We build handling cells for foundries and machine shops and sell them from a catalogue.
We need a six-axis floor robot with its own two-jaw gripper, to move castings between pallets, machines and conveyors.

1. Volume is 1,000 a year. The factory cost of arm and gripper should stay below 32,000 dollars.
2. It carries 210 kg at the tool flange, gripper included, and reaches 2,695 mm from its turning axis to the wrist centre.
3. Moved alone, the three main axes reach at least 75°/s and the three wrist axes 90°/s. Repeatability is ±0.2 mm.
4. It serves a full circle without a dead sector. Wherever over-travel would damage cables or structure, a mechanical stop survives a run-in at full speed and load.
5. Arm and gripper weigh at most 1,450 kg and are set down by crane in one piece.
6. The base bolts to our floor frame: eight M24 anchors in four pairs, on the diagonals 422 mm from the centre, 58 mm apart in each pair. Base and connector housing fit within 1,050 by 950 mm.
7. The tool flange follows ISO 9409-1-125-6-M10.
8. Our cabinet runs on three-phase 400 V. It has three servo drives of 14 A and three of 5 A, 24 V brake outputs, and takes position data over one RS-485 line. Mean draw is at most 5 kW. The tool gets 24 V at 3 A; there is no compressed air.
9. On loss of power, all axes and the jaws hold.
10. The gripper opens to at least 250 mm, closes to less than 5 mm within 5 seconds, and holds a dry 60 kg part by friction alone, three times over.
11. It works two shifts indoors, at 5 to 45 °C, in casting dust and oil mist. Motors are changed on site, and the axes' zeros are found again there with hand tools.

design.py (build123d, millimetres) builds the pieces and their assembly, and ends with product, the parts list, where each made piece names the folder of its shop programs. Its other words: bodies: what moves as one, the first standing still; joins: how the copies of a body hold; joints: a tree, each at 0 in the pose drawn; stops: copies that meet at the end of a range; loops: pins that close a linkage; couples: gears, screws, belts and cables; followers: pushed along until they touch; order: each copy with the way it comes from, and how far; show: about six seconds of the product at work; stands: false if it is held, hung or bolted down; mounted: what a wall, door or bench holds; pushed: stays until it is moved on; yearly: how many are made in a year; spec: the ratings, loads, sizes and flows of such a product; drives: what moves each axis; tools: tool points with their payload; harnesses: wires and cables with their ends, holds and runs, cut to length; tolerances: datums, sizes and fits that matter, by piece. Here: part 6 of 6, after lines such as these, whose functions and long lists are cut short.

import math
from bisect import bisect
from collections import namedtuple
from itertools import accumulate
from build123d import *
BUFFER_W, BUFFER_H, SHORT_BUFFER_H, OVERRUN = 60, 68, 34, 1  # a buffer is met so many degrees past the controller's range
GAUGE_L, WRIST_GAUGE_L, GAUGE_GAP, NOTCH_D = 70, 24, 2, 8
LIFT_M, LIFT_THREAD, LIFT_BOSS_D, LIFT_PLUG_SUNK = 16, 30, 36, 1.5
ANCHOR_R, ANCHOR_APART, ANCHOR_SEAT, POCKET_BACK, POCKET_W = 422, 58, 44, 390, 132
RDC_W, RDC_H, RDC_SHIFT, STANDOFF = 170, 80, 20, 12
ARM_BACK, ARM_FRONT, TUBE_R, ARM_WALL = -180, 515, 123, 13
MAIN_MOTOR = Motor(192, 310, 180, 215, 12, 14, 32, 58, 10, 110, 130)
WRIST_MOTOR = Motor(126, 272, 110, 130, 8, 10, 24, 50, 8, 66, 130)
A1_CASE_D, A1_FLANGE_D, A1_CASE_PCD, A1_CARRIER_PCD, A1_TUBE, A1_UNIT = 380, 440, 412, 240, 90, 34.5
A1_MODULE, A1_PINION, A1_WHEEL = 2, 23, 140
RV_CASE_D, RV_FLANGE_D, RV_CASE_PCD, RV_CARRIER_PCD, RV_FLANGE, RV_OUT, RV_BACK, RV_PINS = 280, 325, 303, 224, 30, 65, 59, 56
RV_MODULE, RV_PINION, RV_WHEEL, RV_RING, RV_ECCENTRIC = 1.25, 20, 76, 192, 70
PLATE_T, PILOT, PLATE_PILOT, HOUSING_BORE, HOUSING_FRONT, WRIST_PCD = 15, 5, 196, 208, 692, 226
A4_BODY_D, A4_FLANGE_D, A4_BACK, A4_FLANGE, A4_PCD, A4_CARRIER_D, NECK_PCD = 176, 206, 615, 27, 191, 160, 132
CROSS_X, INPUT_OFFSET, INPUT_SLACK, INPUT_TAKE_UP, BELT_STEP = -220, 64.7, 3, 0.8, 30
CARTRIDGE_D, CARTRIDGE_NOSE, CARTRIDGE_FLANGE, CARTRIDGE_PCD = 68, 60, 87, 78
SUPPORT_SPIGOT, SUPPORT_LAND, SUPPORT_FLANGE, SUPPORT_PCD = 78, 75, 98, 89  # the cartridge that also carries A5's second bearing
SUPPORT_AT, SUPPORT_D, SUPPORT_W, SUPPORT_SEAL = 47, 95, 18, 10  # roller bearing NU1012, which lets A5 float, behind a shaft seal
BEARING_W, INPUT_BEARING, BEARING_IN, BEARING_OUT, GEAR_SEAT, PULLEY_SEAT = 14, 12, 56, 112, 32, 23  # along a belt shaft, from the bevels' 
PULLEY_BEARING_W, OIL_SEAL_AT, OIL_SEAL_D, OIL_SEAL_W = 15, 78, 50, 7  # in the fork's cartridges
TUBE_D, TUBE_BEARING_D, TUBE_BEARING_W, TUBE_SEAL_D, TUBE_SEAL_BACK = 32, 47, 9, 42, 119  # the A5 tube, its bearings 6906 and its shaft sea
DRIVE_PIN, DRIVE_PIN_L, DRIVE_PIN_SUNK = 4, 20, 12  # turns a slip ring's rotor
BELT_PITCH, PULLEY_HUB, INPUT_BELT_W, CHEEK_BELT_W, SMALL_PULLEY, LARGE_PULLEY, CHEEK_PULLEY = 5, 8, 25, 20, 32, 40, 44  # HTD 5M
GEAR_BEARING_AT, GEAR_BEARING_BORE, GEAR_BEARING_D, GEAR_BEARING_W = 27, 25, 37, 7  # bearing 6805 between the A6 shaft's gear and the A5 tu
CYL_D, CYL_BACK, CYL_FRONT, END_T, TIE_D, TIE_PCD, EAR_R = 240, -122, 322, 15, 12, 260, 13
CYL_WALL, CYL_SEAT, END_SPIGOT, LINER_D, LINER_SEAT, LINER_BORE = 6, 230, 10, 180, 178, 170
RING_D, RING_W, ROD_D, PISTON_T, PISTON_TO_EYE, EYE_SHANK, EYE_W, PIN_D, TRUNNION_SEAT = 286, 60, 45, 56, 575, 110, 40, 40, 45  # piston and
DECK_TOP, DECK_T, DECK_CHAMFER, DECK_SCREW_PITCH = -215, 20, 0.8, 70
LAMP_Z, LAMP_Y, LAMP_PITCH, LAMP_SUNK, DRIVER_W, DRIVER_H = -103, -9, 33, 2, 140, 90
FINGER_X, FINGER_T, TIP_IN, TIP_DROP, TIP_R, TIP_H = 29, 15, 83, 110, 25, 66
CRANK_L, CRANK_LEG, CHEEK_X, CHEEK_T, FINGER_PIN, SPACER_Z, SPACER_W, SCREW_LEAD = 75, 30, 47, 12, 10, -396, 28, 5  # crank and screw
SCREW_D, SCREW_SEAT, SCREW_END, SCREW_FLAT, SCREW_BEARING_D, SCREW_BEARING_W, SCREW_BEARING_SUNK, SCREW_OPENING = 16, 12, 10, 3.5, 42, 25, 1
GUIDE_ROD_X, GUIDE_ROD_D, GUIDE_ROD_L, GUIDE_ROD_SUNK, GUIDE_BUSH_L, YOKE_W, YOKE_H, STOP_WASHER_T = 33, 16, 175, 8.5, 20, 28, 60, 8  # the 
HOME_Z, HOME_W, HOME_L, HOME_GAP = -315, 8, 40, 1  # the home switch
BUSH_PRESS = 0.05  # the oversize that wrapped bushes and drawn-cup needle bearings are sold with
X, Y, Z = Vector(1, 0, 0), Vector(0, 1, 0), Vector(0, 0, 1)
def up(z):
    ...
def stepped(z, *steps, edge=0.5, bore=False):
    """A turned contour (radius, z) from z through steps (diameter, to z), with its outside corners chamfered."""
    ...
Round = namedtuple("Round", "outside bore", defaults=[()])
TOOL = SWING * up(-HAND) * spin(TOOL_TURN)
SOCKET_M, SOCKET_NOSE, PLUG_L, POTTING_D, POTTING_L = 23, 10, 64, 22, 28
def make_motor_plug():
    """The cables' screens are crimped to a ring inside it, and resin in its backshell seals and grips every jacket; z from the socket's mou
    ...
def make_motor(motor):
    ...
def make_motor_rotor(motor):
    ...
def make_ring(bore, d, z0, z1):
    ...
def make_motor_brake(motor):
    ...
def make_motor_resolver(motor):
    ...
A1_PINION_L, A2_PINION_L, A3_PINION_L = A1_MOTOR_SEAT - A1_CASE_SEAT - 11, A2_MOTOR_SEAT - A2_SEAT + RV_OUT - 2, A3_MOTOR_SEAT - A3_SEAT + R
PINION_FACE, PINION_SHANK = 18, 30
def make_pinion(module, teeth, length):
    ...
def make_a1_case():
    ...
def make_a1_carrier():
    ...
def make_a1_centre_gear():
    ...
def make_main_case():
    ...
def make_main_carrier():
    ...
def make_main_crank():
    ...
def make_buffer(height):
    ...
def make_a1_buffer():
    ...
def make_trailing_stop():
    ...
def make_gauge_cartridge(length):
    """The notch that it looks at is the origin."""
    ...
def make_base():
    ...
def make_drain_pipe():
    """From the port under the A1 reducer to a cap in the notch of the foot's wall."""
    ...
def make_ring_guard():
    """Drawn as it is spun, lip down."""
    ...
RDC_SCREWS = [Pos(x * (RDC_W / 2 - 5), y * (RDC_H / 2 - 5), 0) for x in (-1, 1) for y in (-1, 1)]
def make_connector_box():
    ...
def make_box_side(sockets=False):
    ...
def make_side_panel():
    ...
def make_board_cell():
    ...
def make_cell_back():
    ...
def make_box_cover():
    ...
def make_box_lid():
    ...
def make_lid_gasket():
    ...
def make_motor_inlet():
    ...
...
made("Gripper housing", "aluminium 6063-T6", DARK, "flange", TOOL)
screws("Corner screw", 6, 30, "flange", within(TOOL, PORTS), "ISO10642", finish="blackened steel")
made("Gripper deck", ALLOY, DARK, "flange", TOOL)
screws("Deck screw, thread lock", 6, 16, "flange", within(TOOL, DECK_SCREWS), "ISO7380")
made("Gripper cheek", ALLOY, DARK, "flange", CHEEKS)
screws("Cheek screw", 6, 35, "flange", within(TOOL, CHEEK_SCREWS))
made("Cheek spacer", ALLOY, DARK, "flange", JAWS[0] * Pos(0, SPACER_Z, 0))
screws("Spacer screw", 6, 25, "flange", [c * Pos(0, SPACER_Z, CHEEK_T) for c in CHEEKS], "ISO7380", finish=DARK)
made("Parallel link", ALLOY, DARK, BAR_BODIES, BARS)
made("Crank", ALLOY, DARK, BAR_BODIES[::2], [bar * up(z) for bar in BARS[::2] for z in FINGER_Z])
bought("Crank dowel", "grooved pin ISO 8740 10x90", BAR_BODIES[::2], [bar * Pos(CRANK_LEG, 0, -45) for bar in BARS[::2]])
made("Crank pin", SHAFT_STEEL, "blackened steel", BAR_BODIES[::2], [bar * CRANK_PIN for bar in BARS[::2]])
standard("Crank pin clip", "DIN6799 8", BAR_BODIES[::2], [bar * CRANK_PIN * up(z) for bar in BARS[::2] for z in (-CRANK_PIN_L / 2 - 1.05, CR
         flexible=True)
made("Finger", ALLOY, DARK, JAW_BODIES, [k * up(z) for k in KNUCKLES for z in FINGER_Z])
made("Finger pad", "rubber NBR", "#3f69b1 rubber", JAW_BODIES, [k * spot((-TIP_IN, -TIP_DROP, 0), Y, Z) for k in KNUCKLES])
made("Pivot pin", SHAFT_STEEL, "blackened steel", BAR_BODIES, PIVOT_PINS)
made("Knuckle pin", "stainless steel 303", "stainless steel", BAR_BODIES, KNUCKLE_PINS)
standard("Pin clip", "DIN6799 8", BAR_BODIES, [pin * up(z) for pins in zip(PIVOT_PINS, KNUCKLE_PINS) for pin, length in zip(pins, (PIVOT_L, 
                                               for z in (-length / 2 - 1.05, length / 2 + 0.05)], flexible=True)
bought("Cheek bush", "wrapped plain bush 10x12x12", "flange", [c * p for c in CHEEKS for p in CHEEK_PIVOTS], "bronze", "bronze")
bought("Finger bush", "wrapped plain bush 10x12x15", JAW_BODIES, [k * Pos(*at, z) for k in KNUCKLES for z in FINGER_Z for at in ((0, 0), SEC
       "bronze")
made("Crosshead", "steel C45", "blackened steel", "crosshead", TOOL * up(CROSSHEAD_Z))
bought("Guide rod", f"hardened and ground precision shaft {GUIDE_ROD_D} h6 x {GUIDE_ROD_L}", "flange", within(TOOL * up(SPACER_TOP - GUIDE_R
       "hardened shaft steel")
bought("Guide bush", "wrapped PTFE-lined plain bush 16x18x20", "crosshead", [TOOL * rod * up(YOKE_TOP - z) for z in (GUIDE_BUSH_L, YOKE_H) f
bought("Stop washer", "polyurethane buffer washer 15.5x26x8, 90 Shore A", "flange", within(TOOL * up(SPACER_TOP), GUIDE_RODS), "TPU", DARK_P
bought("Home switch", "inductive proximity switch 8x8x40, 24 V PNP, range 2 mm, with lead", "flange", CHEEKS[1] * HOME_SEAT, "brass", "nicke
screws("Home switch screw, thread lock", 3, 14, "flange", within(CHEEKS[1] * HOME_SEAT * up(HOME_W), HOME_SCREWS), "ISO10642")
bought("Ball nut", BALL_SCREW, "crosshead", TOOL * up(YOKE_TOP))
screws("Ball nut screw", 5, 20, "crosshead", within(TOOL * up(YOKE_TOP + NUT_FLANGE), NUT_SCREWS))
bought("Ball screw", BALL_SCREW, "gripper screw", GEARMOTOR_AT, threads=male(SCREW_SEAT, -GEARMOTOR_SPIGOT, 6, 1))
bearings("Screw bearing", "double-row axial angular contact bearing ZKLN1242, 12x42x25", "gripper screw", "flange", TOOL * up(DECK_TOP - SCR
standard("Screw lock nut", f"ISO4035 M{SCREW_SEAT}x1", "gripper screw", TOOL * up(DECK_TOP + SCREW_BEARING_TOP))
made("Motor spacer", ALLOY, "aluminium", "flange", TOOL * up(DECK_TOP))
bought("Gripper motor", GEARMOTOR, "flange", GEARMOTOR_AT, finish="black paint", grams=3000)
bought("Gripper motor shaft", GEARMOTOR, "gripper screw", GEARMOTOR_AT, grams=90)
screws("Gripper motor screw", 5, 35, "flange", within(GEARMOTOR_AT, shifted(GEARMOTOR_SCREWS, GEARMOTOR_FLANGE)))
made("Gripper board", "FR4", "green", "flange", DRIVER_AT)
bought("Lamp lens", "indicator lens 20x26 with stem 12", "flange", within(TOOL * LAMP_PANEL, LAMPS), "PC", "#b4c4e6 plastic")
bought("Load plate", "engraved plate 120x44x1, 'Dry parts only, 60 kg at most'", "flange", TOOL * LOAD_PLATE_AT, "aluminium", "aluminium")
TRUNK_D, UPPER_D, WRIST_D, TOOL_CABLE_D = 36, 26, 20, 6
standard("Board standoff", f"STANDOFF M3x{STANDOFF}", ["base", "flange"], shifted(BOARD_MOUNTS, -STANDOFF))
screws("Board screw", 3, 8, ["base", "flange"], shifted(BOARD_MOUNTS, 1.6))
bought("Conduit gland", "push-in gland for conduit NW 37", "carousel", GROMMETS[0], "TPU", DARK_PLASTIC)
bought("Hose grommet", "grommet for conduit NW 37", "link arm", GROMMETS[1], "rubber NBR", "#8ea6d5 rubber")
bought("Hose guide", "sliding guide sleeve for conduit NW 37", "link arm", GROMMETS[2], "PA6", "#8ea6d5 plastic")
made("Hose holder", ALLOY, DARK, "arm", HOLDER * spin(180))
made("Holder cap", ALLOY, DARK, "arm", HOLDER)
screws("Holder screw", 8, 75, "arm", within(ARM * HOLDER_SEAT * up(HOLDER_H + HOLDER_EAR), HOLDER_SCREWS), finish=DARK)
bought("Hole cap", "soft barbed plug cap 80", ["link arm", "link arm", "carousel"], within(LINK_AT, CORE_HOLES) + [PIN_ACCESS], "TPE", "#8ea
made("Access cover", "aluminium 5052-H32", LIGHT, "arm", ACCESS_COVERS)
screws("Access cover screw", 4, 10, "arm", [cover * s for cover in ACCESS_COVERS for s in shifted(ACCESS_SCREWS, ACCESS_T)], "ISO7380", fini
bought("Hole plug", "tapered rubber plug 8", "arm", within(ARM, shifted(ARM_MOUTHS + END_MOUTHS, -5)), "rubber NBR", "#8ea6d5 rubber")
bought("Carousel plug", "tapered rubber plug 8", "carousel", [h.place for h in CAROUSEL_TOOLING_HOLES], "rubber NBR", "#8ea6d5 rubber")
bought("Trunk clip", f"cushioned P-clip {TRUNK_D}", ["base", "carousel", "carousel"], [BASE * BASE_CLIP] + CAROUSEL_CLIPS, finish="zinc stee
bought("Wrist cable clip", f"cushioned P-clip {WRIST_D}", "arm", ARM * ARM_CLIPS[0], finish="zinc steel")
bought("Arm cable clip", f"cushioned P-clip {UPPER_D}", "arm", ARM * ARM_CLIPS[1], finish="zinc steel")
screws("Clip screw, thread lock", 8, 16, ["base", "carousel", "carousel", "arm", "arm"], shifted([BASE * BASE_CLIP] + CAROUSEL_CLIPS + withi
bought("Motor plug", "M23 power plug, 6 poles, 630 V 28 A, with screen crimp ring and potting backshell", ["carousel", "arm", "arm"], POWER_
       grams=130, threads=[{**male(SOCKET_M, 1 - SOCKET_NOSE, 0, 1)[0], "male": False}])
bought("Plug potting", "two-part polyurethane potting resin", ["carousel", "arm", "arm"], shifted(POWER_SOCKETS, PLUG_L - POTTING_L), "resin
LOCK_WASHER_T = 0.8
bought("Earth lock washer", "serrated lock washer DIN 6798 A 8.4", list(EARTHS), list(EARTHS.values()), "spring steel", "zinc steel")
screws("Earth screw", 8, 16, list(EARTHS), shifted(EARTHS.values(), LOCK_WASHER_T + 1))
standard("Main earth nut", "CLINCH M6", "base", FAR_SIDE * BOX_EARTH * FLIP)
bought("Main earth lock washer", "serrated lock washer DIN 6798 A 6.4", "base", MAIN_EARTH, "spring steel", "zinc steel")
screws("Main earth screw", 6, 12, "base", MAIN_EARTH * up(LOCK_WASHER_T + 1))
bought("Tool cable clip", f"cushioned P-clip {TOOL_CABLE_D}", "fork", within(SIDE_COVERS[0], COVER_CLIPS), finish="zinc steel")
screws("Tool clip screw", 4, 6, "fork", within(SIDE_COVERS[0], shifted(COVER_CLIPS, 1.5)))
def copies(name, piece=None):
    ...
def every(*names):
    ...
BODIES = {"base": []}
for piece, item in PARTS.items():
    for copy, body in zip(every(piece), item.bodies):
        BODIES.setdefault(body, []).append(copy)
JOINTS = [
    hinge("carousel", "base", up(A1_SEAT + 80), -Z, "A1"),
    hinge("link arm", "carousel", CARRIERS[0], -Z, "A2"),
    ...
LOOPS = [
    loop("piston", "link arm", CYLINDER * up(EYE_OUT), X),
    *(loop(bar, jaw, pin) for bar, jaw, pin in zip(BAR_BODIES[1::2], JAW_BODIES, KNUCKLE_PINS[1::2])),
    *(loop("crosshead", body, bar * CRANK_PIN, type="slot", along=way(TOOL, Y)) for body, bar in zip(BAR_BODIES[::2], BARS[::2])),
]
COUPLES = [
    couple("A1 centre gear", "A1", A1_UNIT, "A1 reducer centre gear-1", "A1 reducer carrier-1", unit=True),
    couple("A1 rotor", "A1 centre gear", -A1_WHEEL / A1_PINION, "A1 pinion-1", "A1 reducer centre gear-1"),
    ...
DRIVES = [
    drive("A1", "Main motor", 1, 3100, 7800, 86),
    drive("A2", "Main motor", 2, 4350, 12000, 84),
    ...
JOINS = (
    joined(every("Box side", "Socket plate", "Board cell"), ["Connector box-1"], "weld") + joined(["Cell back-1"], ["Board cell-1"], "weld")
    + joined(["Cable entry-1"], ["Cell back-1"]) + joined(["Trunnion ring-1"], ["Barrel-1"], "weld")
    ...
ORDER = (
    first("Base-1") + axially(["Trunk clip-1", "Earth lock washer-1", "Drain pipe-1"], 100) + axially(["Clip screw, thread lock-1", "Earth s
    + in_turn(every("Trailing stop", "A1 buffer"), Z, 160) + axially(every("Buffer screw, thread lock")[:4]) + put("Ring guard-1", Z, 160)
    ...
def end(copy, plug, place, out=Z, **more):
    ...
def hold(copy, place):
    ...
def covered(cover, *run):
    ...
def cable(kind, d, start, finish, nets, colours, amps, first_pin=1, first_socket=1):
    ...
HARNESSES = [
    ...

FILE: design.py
    {"name": "Gripper", "after": "Deck screw, thread lock-12",
     "ends": {"bridge": {"board": "Gripper board-1", "ref": "J3"}, "counter": {"board": "Gripper board-1", "ref": "J4"},
              "motor": end("Gripper motor-1", "lead", GEARMOTOR_AT * GEARMOTOR_LEAD, -X)},
     "runs": [covered("sleeve", "motor", 90, "bridge"), covered("sleeve", "motor", 100, "counter")],
     "wires": [*([net, f"bridge.{k}", f"motor.{k}", f"{mm2} mm2 {colour} flex", amps] for k, (net, mm2, colour, amps)
                 in enumerate((("MOTOR_P", 1, "red", 8.5), ("MOTOR_N", 1, "black", 8.5), ("+24V", 0.5, "orange", 0.2), ("BRAKE_N", 0.5, "violet", 0.2)), 1)),
               *([net, f"counter.{k}", f"motor.{k + 4}", f"AWG26 {colour}", 0.02] for k,
                 (net, colour) in enumerate((("+3V3", "brown"), ("GND", "blue"), ("ENC_A", "white"), ("ENC_B", "grey")), 1))]},
    {"name": "Home", "after": "Deck screw, thread lock-12",
     "ends": {"input": {"board": "Gripper board-1", "ref": "J5", "fitted_in_place": True}, "switch": end("Home switch-1", "lead", TOOL * HOME_LEAD * up(HOME_Z + HOME_L))},
     "holds": {"deck": {**hold("glue", TOOL * HOME_LEAD * up(DECK_TOP - 4)), "on": "Gripper deck-1"}},
     "runs": [["switch", 58, "deck", 165, "input"]],
     "cables": [cable("3x0.14 cable", 3, "input", "switch", ("+24V", "GND", "HOME"), ("brown", "blue", "black"), (0.02, 0.02, 0.01))]},
]


if __name__ == "__main__":
    assembly = Compound(children=[
        *copies("Base", make_base()),  # Base
        *copies("Anchor bolt", make_screw("ISO4017", 24, ANCHOR_SEAT + 4)),  # Anchor bolt
        *copies("Anchor washer", make_ring(25, 44, 0, 4)),  # Anchor washer
        *copies("Ring guard", make_ring_guard()),  # Ring guard
        *copies("Guard screw"),  # Guard screw
        *copies("Connector box", make_connector_box()),  # Connector box
        *copies("Box cover", make_box_cover()),  # Box cover
        *copies("Box side", make_box_side()),  # Box side
        *copies("Socket plate", make_box_side(sockets=True)),  # Socket plate
        *copies("Side panel", make_side_panel()),  # Side panel
        *copies("Side panel screw"),  # Side panel screw
        *copies("Board cell", make_board_cell()),  # Board cell
        *copies("Cell back", make_cell_back()),  # Cell back
        *copies("Cable entry", make_cable_entry()),  # Cable entry
        *copies("Lid gasket", make_lid_gasket()),  # Lid gasket
        *copies("Box lid", make_box_lid()),  # Box lid
        *copies("Lid nut", make_clinch_nut(5, 6.4, 8.7)),  # Lid nut
        *copies("Lid screw"),  # Lid screw
        *copies("Resolver board", make_board(RDC_W, RDC_H, RDC_SCREWS)),  # Resolver board
        *copies("Motor inlet", make_motor_inlet()),  # Motor inlet
        *copies("Inlet nut", make_clinch_nut(4, 5.4, 7.9)),  # Inlet nut
        *copies("Inlet screw"),  # Inlet screw
        *copies("Data inlet", make_data_inlet()),  # Data inlet
        *copies("Data inlet nut", make_nut(25, 30, 4)),  # Data inlet nut
        *copies("Carousel", make_carousel()),  # Carousel
        *copies("Link arm", make_link_arm()),  # Link arm
        *copies("Arm housing", make_arm_housing()),  # Arm housing
        *copies("A1 reducer case", make_a1_case()),  # A1 reducer case
        *copies("A1 reducer carrier", make_a1_carrier()),  # A1 reducer carrier
        *copies("A1 reducer centre gear", make_a1_centre_gear()),  # A1 reducer centre gear
        *copies("Main reducer case", make_main_case()),  # Main reducer case
        *copies("Main reducer carrier", make_main_carrier()),  # Main reducer carrier
        *copies("Main reducer crank gear", make_main_crank()),  # Main reducer crank gear
        *copies("Case screw"),  # Case screw
        *copies("A1 carrier screw"),  # A1 carrier screw
        *copies("A2 carrier screw"),  # A2 carrier screw
        *copies("A3 carrier screw"),  # A3 carrier screw
        *copies("Hub dowel", make_pin(12, 30)),  # Hub dowel
        *copies("Hub diamond pin", make_diamond_pin(12, 30)),  # Hub diamond pin
        *copies("Foot cover", make_foot_cover()),  # Foot cover
        *copies("Foot cover screw"),  # Foot cover screw
        *copies("Head cover", make_head_cover()),  # Head cover
        *copies("Head cover screw"),  # Head cover screw
        *copies("Main motor", make_motor(MAIN_MOTOR)),  # Main motor
        *copies("Main motor rotor", make_motor_rotor(MAIN_MOTOR)),  # Main motor rotor
        *copies("Main motor brake", make_motor_brake(MAIN_MOTOR)),  # Main motor brake
        *copies("Main motor resolver", make_motor_resolver(MAIN_MOTOR)),  # Main motor resolver
        *copies("Main motor screw"),  # Main motor screw
        *copies("A1 pinion", make_pinion(A1_MODULE, A1_PINION, A1_PINION_L)),  # A1 pinion
        *copies("A2 pinion", make_pinion(RV_MODULE, RV_PINION, A2_PINION_L)),  # A2 pinion
        *copies("A3 pinion", make_pinion(RV_MODULE, RV_PINION, A3_PINION_L)),  # A3 pinion
        *copies("Pinion set screw"),  # Pinion set screw
        *copies("Motor O-ring", make_o_ring(MAIN_MOTOR.spigot - 5)),  # Motor O-ring
        *copies("A1 O-ring", make_o_ring(A1_CASE_D - 5)),  # A1 O-ring
        *copies("Reducer O-ring", make_o_ring(RV_CASE_D - 5)),  # Reducer O-ring
        *copies("Cover O-ring", make_o_ring(COVER_SEAL)),  # Cover O-ring
        *copies("A1 shaft seal", make_shaft_seal(A1_TUBE, A1_TUBE + 20, 12)),  # A1 shaft seal
        *copies("A3 shaft seal", make_shaft_seal(PINION_SHANK, 47, 7)),  # A3 shaft seal
        *copies("Oil plug", make_plug(16, 12, 6)),  # Oil plug
        *copies("A3 oil plug", make_screw("ISO4026", 16, 16)),  # A3 oil plug
        *copies("Lifting plug", make_screw("ISO4026", LIFT_M, 16)),  # Lifting plug
        *copies("Drain pipe", make_drain_pipe()),  # Drain pipe
        *copies("Trailing stop", make_trailing_stop()),  # Trailing stop
        *copies("A1 buffer", make_a1_buffer()),  # A1 buffer
        *copies("Buffer", make_buffer(BUFFER_H)),  # Buffer
        *copies("Short buffer", make_buffer(SHORT_BUFFER_H)),  # Short buffer
        *copies("Buffer screw, thread lock"),  # Buffer screw, thread lock
        *copies("Short buffer screw, thread lock"),  # Short buffer screw, thread lock
        *copies("Wrist buffer", make_wrist_buffer()),  # Wrist buffer
        *copies("Wrist buffer screw, thread lock"),  # Wrist buffer screw, thread lock
        *copies("Gauge holder", make_gauge_holder()),  # Gauge holder
        *copies("Gauge holder screw, thread lock"),  # Gauge holder screw, thread lock
        *copies("Gauge cartridge", make_gauge_cartridge(GAUGE_L)),  # Gauge cartridge
        *copies("A6 gauge holder", make_a6_gauge_holder()),  # A6 gauge holder
        *copies("A6 gauge holder screw, thread lock"),  # A6 gauge holder screw, thread lock
        *copies("Wrist gauge cartridge", make_gauge_cartridge(WRIST_GAUGE_L)),  # Wrist gauge cartridge
        *copies("Barrel", make_barrel()),  # Barrel
        *copies("Liner", make_liner()),  # Liner
        *copies("Trunnion ring", make_trunnion_ring()),  # Trunnion ring
        *copies("Rear end plate", make_end_plate(REAR_END)),  # Rear end plate
        *copies("Front end plate", make_end_plate(FRONT_END)),  # Front end plate
        *copies("Rod gland", make_rod_gland()),  # Rod gland
        *copies("Tie rod", make_tie_rod()),  # Tie rod
        *copies("Tie rod nut", make_nut(TIE_D, 18, 10.8)),  # Tie rod nut
        *copies("Breather", make_breather()),  # Breather
        *copies("Filling valve", make_plug(10, 12, 22)),  # Filling valve
        *copies("Pressure gauge", make_pressure_gauge()),  # Pressure gauge
        *copies("Trunnion bush", make_bush(PIN_D, BUSH_D + BUSH_PRESS, 20)),  # Trunnion bush
        *copies("Trunnion pin", make_trunnion_pin()),  # Trunnion pin
        *copies("Pin set screw"),  # Pin set screw
        *copies("Grease nipple", make_grease_nipple()),  # Grease nipple
        *copies("Piston", make_piston()),  # Piston
        *copies("Piston rod", make_piston_rod()),  # Piston rod
        *copies("Piston washer", make_ring(21, 37, 0, 3)),  # Piston washer
        *copies("Piston screw, thread lock"),  # Piston screw, thread lock
        *copies("Piston guide band", make_ring(LINER_BORE - 2 * GUIDE_T - 0.06, LINER_BORE - 0.06, 0, GUIDE_W)),  # Piston guide band
        *copies("Piston seal", make_ring(PISTON_SEAL_D, LINER_BORE + 1.6, 0.3, PISTON_SEAL_W - 0.7)),  # Piston seal
        *copies("Spigot O-ring", make_o_ring(30)),  # Spigot O-ring
        *copies("Barrel O-ring", make_o_ring(CYL_SEAT - 5)),  # Barrel O-ring
        *copies("Liner O-ring", make_o_ring(LINER_SEAT - 5)),  # Liner O-ring
        *copies("Gland O-ring", make_o_ring(GLAND_D - 5)),  # Gland O-ring
        *copies("Rod seal", make_ring(ROD_D - 1.3, ROD_SEAL_D, 0.1, ROD_SEAL_W - 1.2)),  # Rod seal
        *copies("Rod wiper", make_ring(ROD_D - 1.3, ROD_SEAL_D, 0.1, WIPER_W - 0.7)),  # Rod wiper
        *copies("Rod eye", make_rod_eye()),  # Rod eye
        *copies("Eye pin", make_eye_pin()),  # Eye pin
        *copies("Thrust ring", make_eye_spacer()),  # Thrust ring
        *copies("Wrist motor", make_motor(WRIST_MOTOR)),  # Wrist motor
        *copies("Wrist motor rotor", make_motor_rotor(WRIST_MOTOR)),  # Wrist motor rotor
        *copies("Wrist motor brake", make_motor_brake(WRIST_MOTOR)),  # Wrist motor brake
        *copies("Wrist motor resolver", make_motor_resolver(WRIST_MOTOR)),  # Wrist motor resolver
        *copies("Wrist motor screw"),  # Wrist motor screw
        *copies("Motor cup", make_tripod_cup(WRIST_MOTOR.shaft, WRIST_MOTOR.key, MOTOR_END - 3 - SPRING_L, 90)),  # Motor cup
        *copies("Jointed shaft", make_jointed_shaft()),  # Jointed shaft
        *copies("Wrist cup", make_tripod_cup(15, 5, WRIST_CUP_L - GEAR_SEAT - 1, WRIST_CUP_L)),  # Wrist cup
        *copies("Joint boot", make_joint_boot()),  # Joint boot
        *copies("Shaft spring", make_ring(SPRING_D - 2 * SPRING_WIRE, SPRING_D, 0, SPRING_L)),  # Shaft spring
        *copies("Backup ring", make_turned(BACKUP_RING)),  # Backup ring
        *copies("Forearm shaft", make_forearm_shaft()),  # Forearm shaft
        *copies("Front coupling", make_coupling(FRONT_COUPLING)),  # Front coupling
        *copies("Rear coupling", make_coupling(BACK_COUPLING)),  # Rear coupling
        *copies("Bearing cartridge", make_cartridge()),  # Bearing cartridge
        *copies("Support cartridge", make_support_cartridge()),  # Support cartridge
        *copies("Input cartridge", make_input_cartridge()),  # Input cartridge
        *copies("Cartridge O-ring", make_o_ring(CARTRIDGE_D - 5)),  # Cartridge O-ring
        *copies("Cartridge seal", make_shaft_seal(SEAL_JOURNAL, OIL_SEAL_D, OIL_SEAL_W)),  # Cartridge seal
        *copies("Cartridge screw"),  # Cartridge screw
        *copies("Cartridge clamp washer", make_ring(6.4, 12, 0, 1.6)),  # Cartridge clamp washer
        *copies("Cartridge clamp screw"),  # Cartridge clamp screw
        *copies("Shaft bearing inner ring", make_bearing_ring(20, 47, BEARING_W, outer=False)),  # Shaft bearing inner ring
        *copies("Shaft bearing outer ring", make_bearing_ring(20, 47, BEARING_W, outer=True)),  # Shaft bearing outer ring
        *copies("Cartridge circlip", make_circlip(41, 49.4, 1.75)),  # Cartridge circlip
        *copies("Pulley bearing inner ring", make_bearing_ring(20, 52, PULLEY_BEARING_W, outer=False)),  # Pulley bearing inner ring
        *copies("Pulley bearing outer ring", make_bearing_ring(20, 52, PULLEY_BEARING_W, outer=True)),  # Pulley bearing outer ring
        *copies("Pulley bearing circlip", make_circlip(45.5, 54.9, 2)),  # Pulley bearing circlip
        *copies("A4 input shaft", make_belt_shaft(*BELT_SHAFTS["A4 input shaft"])),  # A4 input shaft
        *copies("A5 input shaft", make_belt_shaft(*BELT_SHAFTS["A5 input shaft"])),  # A5 input shaft
        *copies("Cross shaft", make_belt_shaft(*BELT_SHAFTS["Cross shaft"])),  # Cross shaft
        *copies("Pulley spacer", make_pulley_spacer()),  # Pulley spacer
        *copies("A5 tube", make_a5_tube()),  # A5 tube
        *copies("A6 shaft", make_a6_shaft()),  # A6 shaft
        *copies("Bevel spacer", make_turned(BEVEL_SPACER)),  # Bevel spacer
        *copies("Tube bearing inner ring", make_bearing_ring(30, TUBE_BEARING_D, TUBE_BEARING_W, outer=False)),  # Tube bearing inner ring
        *copies("Tube bearing outer ring", make_bearing_ring(30, TUBE_BEARING_D, TUBE_BEARING_W, outer=True)),  # Tube bearing outer ring
        *copies("Tube seal", make_shaft_seal(TUBE_D, TUBE_SEAL_D, OIL_SEAL_W)),  # Tube seal
        *copies("Tube circlip", make_circlip(41, 49.4, 1.75)),  # Tube circlip
        *copies("Needle bearing", make_bush(15.03, 21 + BUSH_PRESS, NEEDLE_W)),  # Needle bearing
        *copies("Gear bearing inner ring", make_bearing_ring(GEAR_BEARING_BORE, GEAR_BEARING_D, GEAR_BEARING_W, outer=False)),  # Gear bearing inner ring
        *copies("Gear bearing outer ring", make_bearing_ring(GEAR_BEARING_BORE, GEAR_BEARING_D, GEAR_BEARING_W, outer=True)),  # Gear bearing outer ring
        *copies("Thrust washer", make_ring(15.2, 26, 0, 0.96)),  # Thrust washer
        *copies("Input pulley", make_pulley(SMALL_PULLEY, INPUT_PULLEY_W)),  # Input pulley
        *copies("Cheek pulley", make_pulley(CHEEK_PULLEY, CHEEK_PULLEY_W)),  # Cheek pulley
        *copies("Pulley washer", make_ring(6.6, 22, 0, 2)),  # Pulley washer
        *copies("Pulley screw, thread lock"),  # Pulley screw, thread lock
        *copies("A4 pulley", make_a4_pulley()),  # A4 pulley
        *copies("A4 pulley screw, thread lock"),  # A4 pulley screw, thread lock
        *copies("A5 pulley", make_a5_pulley()),  # A5 pulley
        *copies("Input belt", make_belt(SMALL_PULLEY, LARGE_PULLEY, INPUT_OFFSET)),  # Input belt
        *copies("Cheek belt", make_cheek_belt()),  # Cheek belt
        *copies("Tension roller hub", make_tension_roller_hub()),  # Tension roller hub
        *copies("Tension roller", make_tension_roller()),  # Tension roller
        *copies("Tension roller screw"),  # Tension roller screw
        *copies("A6 bevel gear", make_mitre_gear(SMALL_MITRE)),  # A6 bevel gear
        *copies("A5 tube bevel gear", make_mitre_gear(TUBE_MITRE)),  # A5 tube bevel gear
        *copies("A5 bevel gear", make_mitre_gear(LARGE_MITRE)),  # A5 bevel gear
        *copies("Inner key", make_key(5, 28)),  # Inner key
        *copies("Pulley key", make_key(6, 20)),  # Pulley key
        *copies("Forearm key", make_key(6, 20)),  # Forearm key
        *copies("Tube key", make_key(8, 20)),  # Tube key
        *copies("Hub set screw"),  # Hub set screw
        *copies("Gear set screw"),  # Gear set screw
        *copies("Bearing plate", make_bearing_plate()),  # Bearing plate
        *copies("Wrist input housing", make_input_housing()),  # Wrist input housing
        *copies("Plate screw"),  # Plate screw
        *copies("Wrist screw"),  # Wrist screw
        *copies("A4 reducer case", make_a4_case()),  # A4 reducer case
        *copies("A4 reducer carrier", make_a4_carrier()),  # A4 reducer carrier
        *copies("A4 reducer input", make_a4_input()),  # A4 reducer input
        *copies("A4 case screw"),  # A4 case screw
        *copies("A4 slip ring stator", make_slip_ring_stator(182, A4_FLANGE_D, 25, A4_RING_SCREWS, TUBE_R + 20)),  # A4 slip ring stator
        *copies("A4 slip ring rotor", make_a4_slip_ring_rotor()),  # A4 slip ring rotor
        *copies("Wrist fork", make_wrist_fork()),  # Wrist fork
        *copies("Neck screw"),  # Neck screw
        *copies("Far side cover", make_side_cover(clips=True)),  # Far side cover
        *copies("Near side cover", make_side_cover()),  # Near side cover
        *copies("Side cover screw"),  # Side cover screw
        *copies("A5 reducer case", make_a5_case()),  # A5 reducer case
        *copies("A5 reducer carrier", make_a5_carrier()),  # A5 reducer carrier
        *copies("A5 reducer input", make_a5_input()),  # A5 reducer input
        *copies("A5 case screw"),  # A5 case screw
        *copies("A5 carrier screw"),  # A5 carrier screw
        *copies("Swinging housing", make_swinging_housing()),  # Swinging housing
        *copies("A5 support bearing inner ring", make_bearing_ring(CARTRIDGE_NOSE, SUPPORT_D, SUPPORT_W, outer=False)),  # A5 support bearing inner ring
        *copies("A5 support bearing outer ring", make_bearing_ring(CARTRIDGE_NOSE, SUPPORT_D, SUPPORT_W, outer=True)),  # A5 support bearing outer ring
        *copies("Support snap ring", make_circlip(SNAP_GROOVE_D, 63.4, 1.5)),  # Support snap ring
        *copies("Support circlip", make_circlip(90.7, SUPPORT_GROOVE_D - 0.1, 2.5)),  # Support circlip
        *copies("A5 shaft seal", make_shaft_seal(SUPPORT_LAND, SUPPORT_D, SUPPORT_SEAL)),  # A5 shaft seal
        *copies("Wrist oil plug", make_screw("ISO4026", 10, 10)),  # Wrist oil plug
        *copies("A6 reducer case", make_a6_case()),  # A6 reducer case
        *copies("A6 reducer carrier", make_a6_carrier()),  # A6 reducer carrier
        *copies("A6 reducer input", make_a6_input()),  # A6 reducer input
        *copies("A6 case screw"),  # A6 case screw
        *copies("A6 slip ring stator", make_slip_ring_stator(124, 146, 26, A6_RING_SCREWS, A6_RING_LEAD)),  # A6 slip ring stator
        *copies("A6 slip ring rotor", make_a6_slip_ring_rotor()),  # A6 slip ring rotor
        *copies("Slip ring screw"),  # Slip ring screw
        *copies("Rotor pin", make_bush(2.4, DRIVE_PIN + 0.04, DRIVE_PIN_L)),  # Rotor pin
        *copies("Tool flange", make_tool_flange()),  # Tool flange
        *copies("Flange screw, thread lock"),  # Flange screw, thread lock
        *copies("Shear pin", make_bush(6.5, SHEAR_PIN + 0.04, SHEAR_PIN_L)),  # Shear pin
        *copies("Gripper adapter", make_gripper_adapter()),  # Gripper adapter
        *copies("Adapter screw"),  # Adapter screw
        *copies("Adapter dowel", make_pin(10, 20)),  # Adapter dowel
        *copies("Gripper housing", make_gripper_housing()),  # Gripper housing
        *copies("Corner screw"),  # Corner screw
        *copies("Gripper deck", make_gripper_deck()),  # Gripper deck
        *copies("Deck screw, thread lock"),  # Deck screw, thread lock
        *copies("Gripper cheek", make_gripper_cheek()),  # Gripper cheek
        *copies("Cheek screw"),  # Cheek screw
        *copies("Cheek spacer", make_cheek_spacer()),  # Cheek spacer
        *copies("Spacer screw"),  # Spacer screw
        *copies("Parallel link", make_parallel_link()),  # Parallel link
        *copies("Crank", make_crank()),  # Crank
        *copies("Crank dowel", make_pin(FINGER_PIN + 0.08, 90)),  # Crank dowel
        *copies("Crank pin", make_link_pin(CRANK_PIN_L)),  # Crank pin
        *copies("Crank pin clip", make_circlip(8, 16, 1)),  # Crank pin clip
        *copies("Finger", make_finger()),  # Finger
        *copies("Finger pad", make_finger_pad()),  # Finger pad
        *copies("Pivot pin", make_link_pin(PIVOT_L)),  # Pivot pin
        *copies("Knuckle pin", make_link_pin(KNUCKLE_L)),  # Knuckle pin
        *copies("Pin clip", make_circlip(8, 16, 1)),  # Pin clip
        *copies("Cheek bush", make_bush(FINGER_PIN, FINGER_PIN + 2 + BUSH_PRESS, CHEEK_T)),  # Cheek bush
        *copies("Finger bush", make_bush(FINGER_PIN, FINGER_PIN + 2 + BUSH_PRESS, FINGER_T)),  # Finger bush
        *copies("Crosshead", make_crosshead()),  # Crosshead
        *copies("Guide rod", make_pin(GUIDE_ROD_D - 0.01, GUIDE_ROD_L)),  # Guide rod
        *copies("Guide bush", make_bush(GUIDE_ROD_D + 0.03, GUIDE_ROD_D + 2 + BUSH_PRESS, GUIDE_BUSH_L)),  # Guide bush
        *copies("Stop washer", make_ring(GUIDE_ROD_D - 0.5, 26, 0, STOP_WASHER_T)),  # Stop washer
        *copies("Home switch", make_home_switch()),  # Home switch
        *copies("Home switch screw, thread lock"),  # Home switch screw, thread lock
        *copies("Ball nut", make_ball_nut()),  # Ball nut
        *copies("Ball nut screw"),  # Ball nut screw
        *copies("Ball screw", make_ball_screw()),  # Ball screw
        *copies("Screw bearing inner ring", make_bearing_ring(SCREW_SEAT, SCREW_BEARING_D, SCREW_BEARING_W, outer=False)),  # Screw bearing inner ring
        *copies("Screw bearing outer ring", make_bearing_ring(SCREW_SEAT, SCREW_BEARING_D, SCREW_BEARING_W, outer=True)),  # Screw bearing outer ring
        *copies("Screw lock nut", make_nut(SCREW_SEAT, 18, 6)),  # Screw lock nut
        *copies("Motor spacer", make_motor_spacer()),  # Motor spacer
        *copies("Gripper motor", make_gearmotor()),  # Gripper motor
        *copies("Gripper motor shaft", make_gearmotor_shaft()),  # Gripper motor shaft
        *copies("Gripper motor screw"),  # Gripper motor screw
        *copies("Gripper board", make_board(DRIVER_W, DRIVER_H, DRIVER_SCREWS)),  # Gripper board
        *copies("Lamp lens", make_lens()),  # Lamp lens
        *copies("Load plate", make_plate(LOAD_PLATE, 1, [])),  # Load plate
        *copies("Board standoff", make_ring(3, 4.2, 0, STANDOFF)),  # Board standoff
        *copies("Board screw"),  # Board screw
        *copies("Conduit gland", make_conduit_gland()),  # Conduit gland
        *copies("Hose grommet", make_hose_grommet()),  # Hose grommet
        *copies("Hose guide", make_hose_guide()),  # Hose guide
        *copies("Hose holder", make_hose_holder(HOLDER_BASE)),  # Hose holder
        *copies("Holder cap", make_hose_holder(HOLDER_CAP)),  # Holder cap
        *copies("Holder screw"),  # Holder screw
        *copies("Hole cap", make_cap()),  # Hole cap
        *copies("Access cover", make_access_cover()),  # Access cover
        *copies("Access cover screw"),  # Access cover screw
        *copies("Hole plug", make_hole_plug()),  # Hole plug
        *copies("Carousel plug", make_hole_plug()),  # Carousel plug
        *copies("Trunk clip", make_clip(TRUNK_D)),  # Trunk clip
        *copies("Wrist cable clip", make_clip(WRIST_D)),  # Wrist cable clip
        *copies("Arm cable clip", make_clip(UPPER_D)),  # Arm cable clip
        *copies("Clip screw, thread lock"),  # Clip screw, thread lock
        *copies("Motor plug", make_motor_plug()),  # Motor plug
        *copies("Plug potting", make_turned(Round(stepped(0, (POTTING_D, POTTING_L), edge=0)))),  # Plug potting
        *copies("Earth lock washer", make_ring(8.4, 15, 0, LOCK_WASHER_T)),  # Earth lock washer
        *copies("Earth screw"),  # Earth screw
        *copies("Main earth nut", make_clinch_nut(6, 8.75, 11, 4)),  # Main earth nut
        *copies("Main earth lock washer", make_ring(6.4, 11, 0, LOCK_WASHER_T)),  # Main earth lock washer
        *copies("Main earth screw"),  # Main earth screw
        *copies("Tool cable clip", make_clip(TOOL_CABLE_D, 4)),  # Tool cable clip
        *copies("Tool clip screw"),  # Tool clip screw
    ])

product = {
    "name": "Six-axis industrial robot arm, 210 kg payload, with linkage gripper",
    "yearly": 1000,
    "pieces": {name: item.spec for name, item in PARTS.items()},
    "bodies": BODIES,
    "joins": JOINS,
    "joints": JOINTS,
    "stops": [{"joint": "grip", "at": GRIP_STOP, "between": ["Crosshead-1", "Stop washer-1"]}],
    "loops": LOOPS,
    "couples": COUPLES,
    "followers": [{"joint": "trailing stop", "between": ["Trailing stop-1", "Carousel-1"], "pushed": True}],
    "drives": DRIVES,
    "tools": [{"on": "Tool flange-1", "at": TOOL.position, "payload_kg": 210}],
    # Rails, all from the cabinet: 3 x 400 V from six servo inverters (14 A for A1 to A3, 5 A for A4 to A6) and 24 V from six brake outputs (1 A each), by the motor inlet;
    # 24 V 0.4 A for the resolver board and 24 V 3 A for the gripper, by the data inlet. The cabinet's stop circuit cuts the inverters and drops the brakes.
    # Each motor and its brake share a power plug; each resolver has a cable to the resolver board, which excites it from 12 V and reads it at 3.3 V.
    # Connector box, base, carousel, link arm and arm each have an earth lug on a leading contact; the lid is bonded by its six bare countersinks.
    # The inverters guard the motors against overload.
    # The gripper board takes the tool cable through both slip rings, and has the bridge of the gripper's motor, its brake's switch and the inputs of its encoder and home switch.
    # The jaws travel unloaded and squeeze at a crawl, so the bridge chops 3 A of supply into the motor's 10 A at a quarter of the voltage; the brake then keeps the grip.
    "harnesses": HARNESSES,
    "order": ORDER,
    "tolerances": {"Arm housing": {"features": [{"at": [ARM_FRONT - 3, 0, 0], "d": PLATE_PILOT, "size": "H8"}]},
                   "Bearing plate": {"features": [{"at": [0, 0, -2], "d": PLATE_PILOT - 0.06, "size": "h8"}]}},
    "stands": False,
    "mounted": every("Base", "Anchor bolt"),
    "spec": {"grams": 1285000, "volts": 400, "watts": 5000, "mates": [["Tool flange-1", "PCD 125"]], "loads": [{"in": "Barrel-1", "bar": 25}]},
    "show": [
        {"move": {"A2": 32, "A3": -8, "A5": -24, "grip": 12}, "seconds": 1.2},
        {"move": {"grip": 28}, "seconds": 1.5},
        {"move": {"A1": -50, "A2": -8, "A3": -12, "A4": 70, "A5": -30, "A6": 60}, "seconds": 1.5},
        {"move": {"A1": -95, "A2": 22, "A3": 4, "A4": 0, "A5": -26, "A6": 120}, "seconds": 1.5},
        {"move": {"grip": 18}, "seconds": 1},
        {"move": {"A1": 0, "A2": 0, "A3": 0, "A5": 0, "A6": 0, "grip": 0}, "seconds": 1.8},
    ],
}
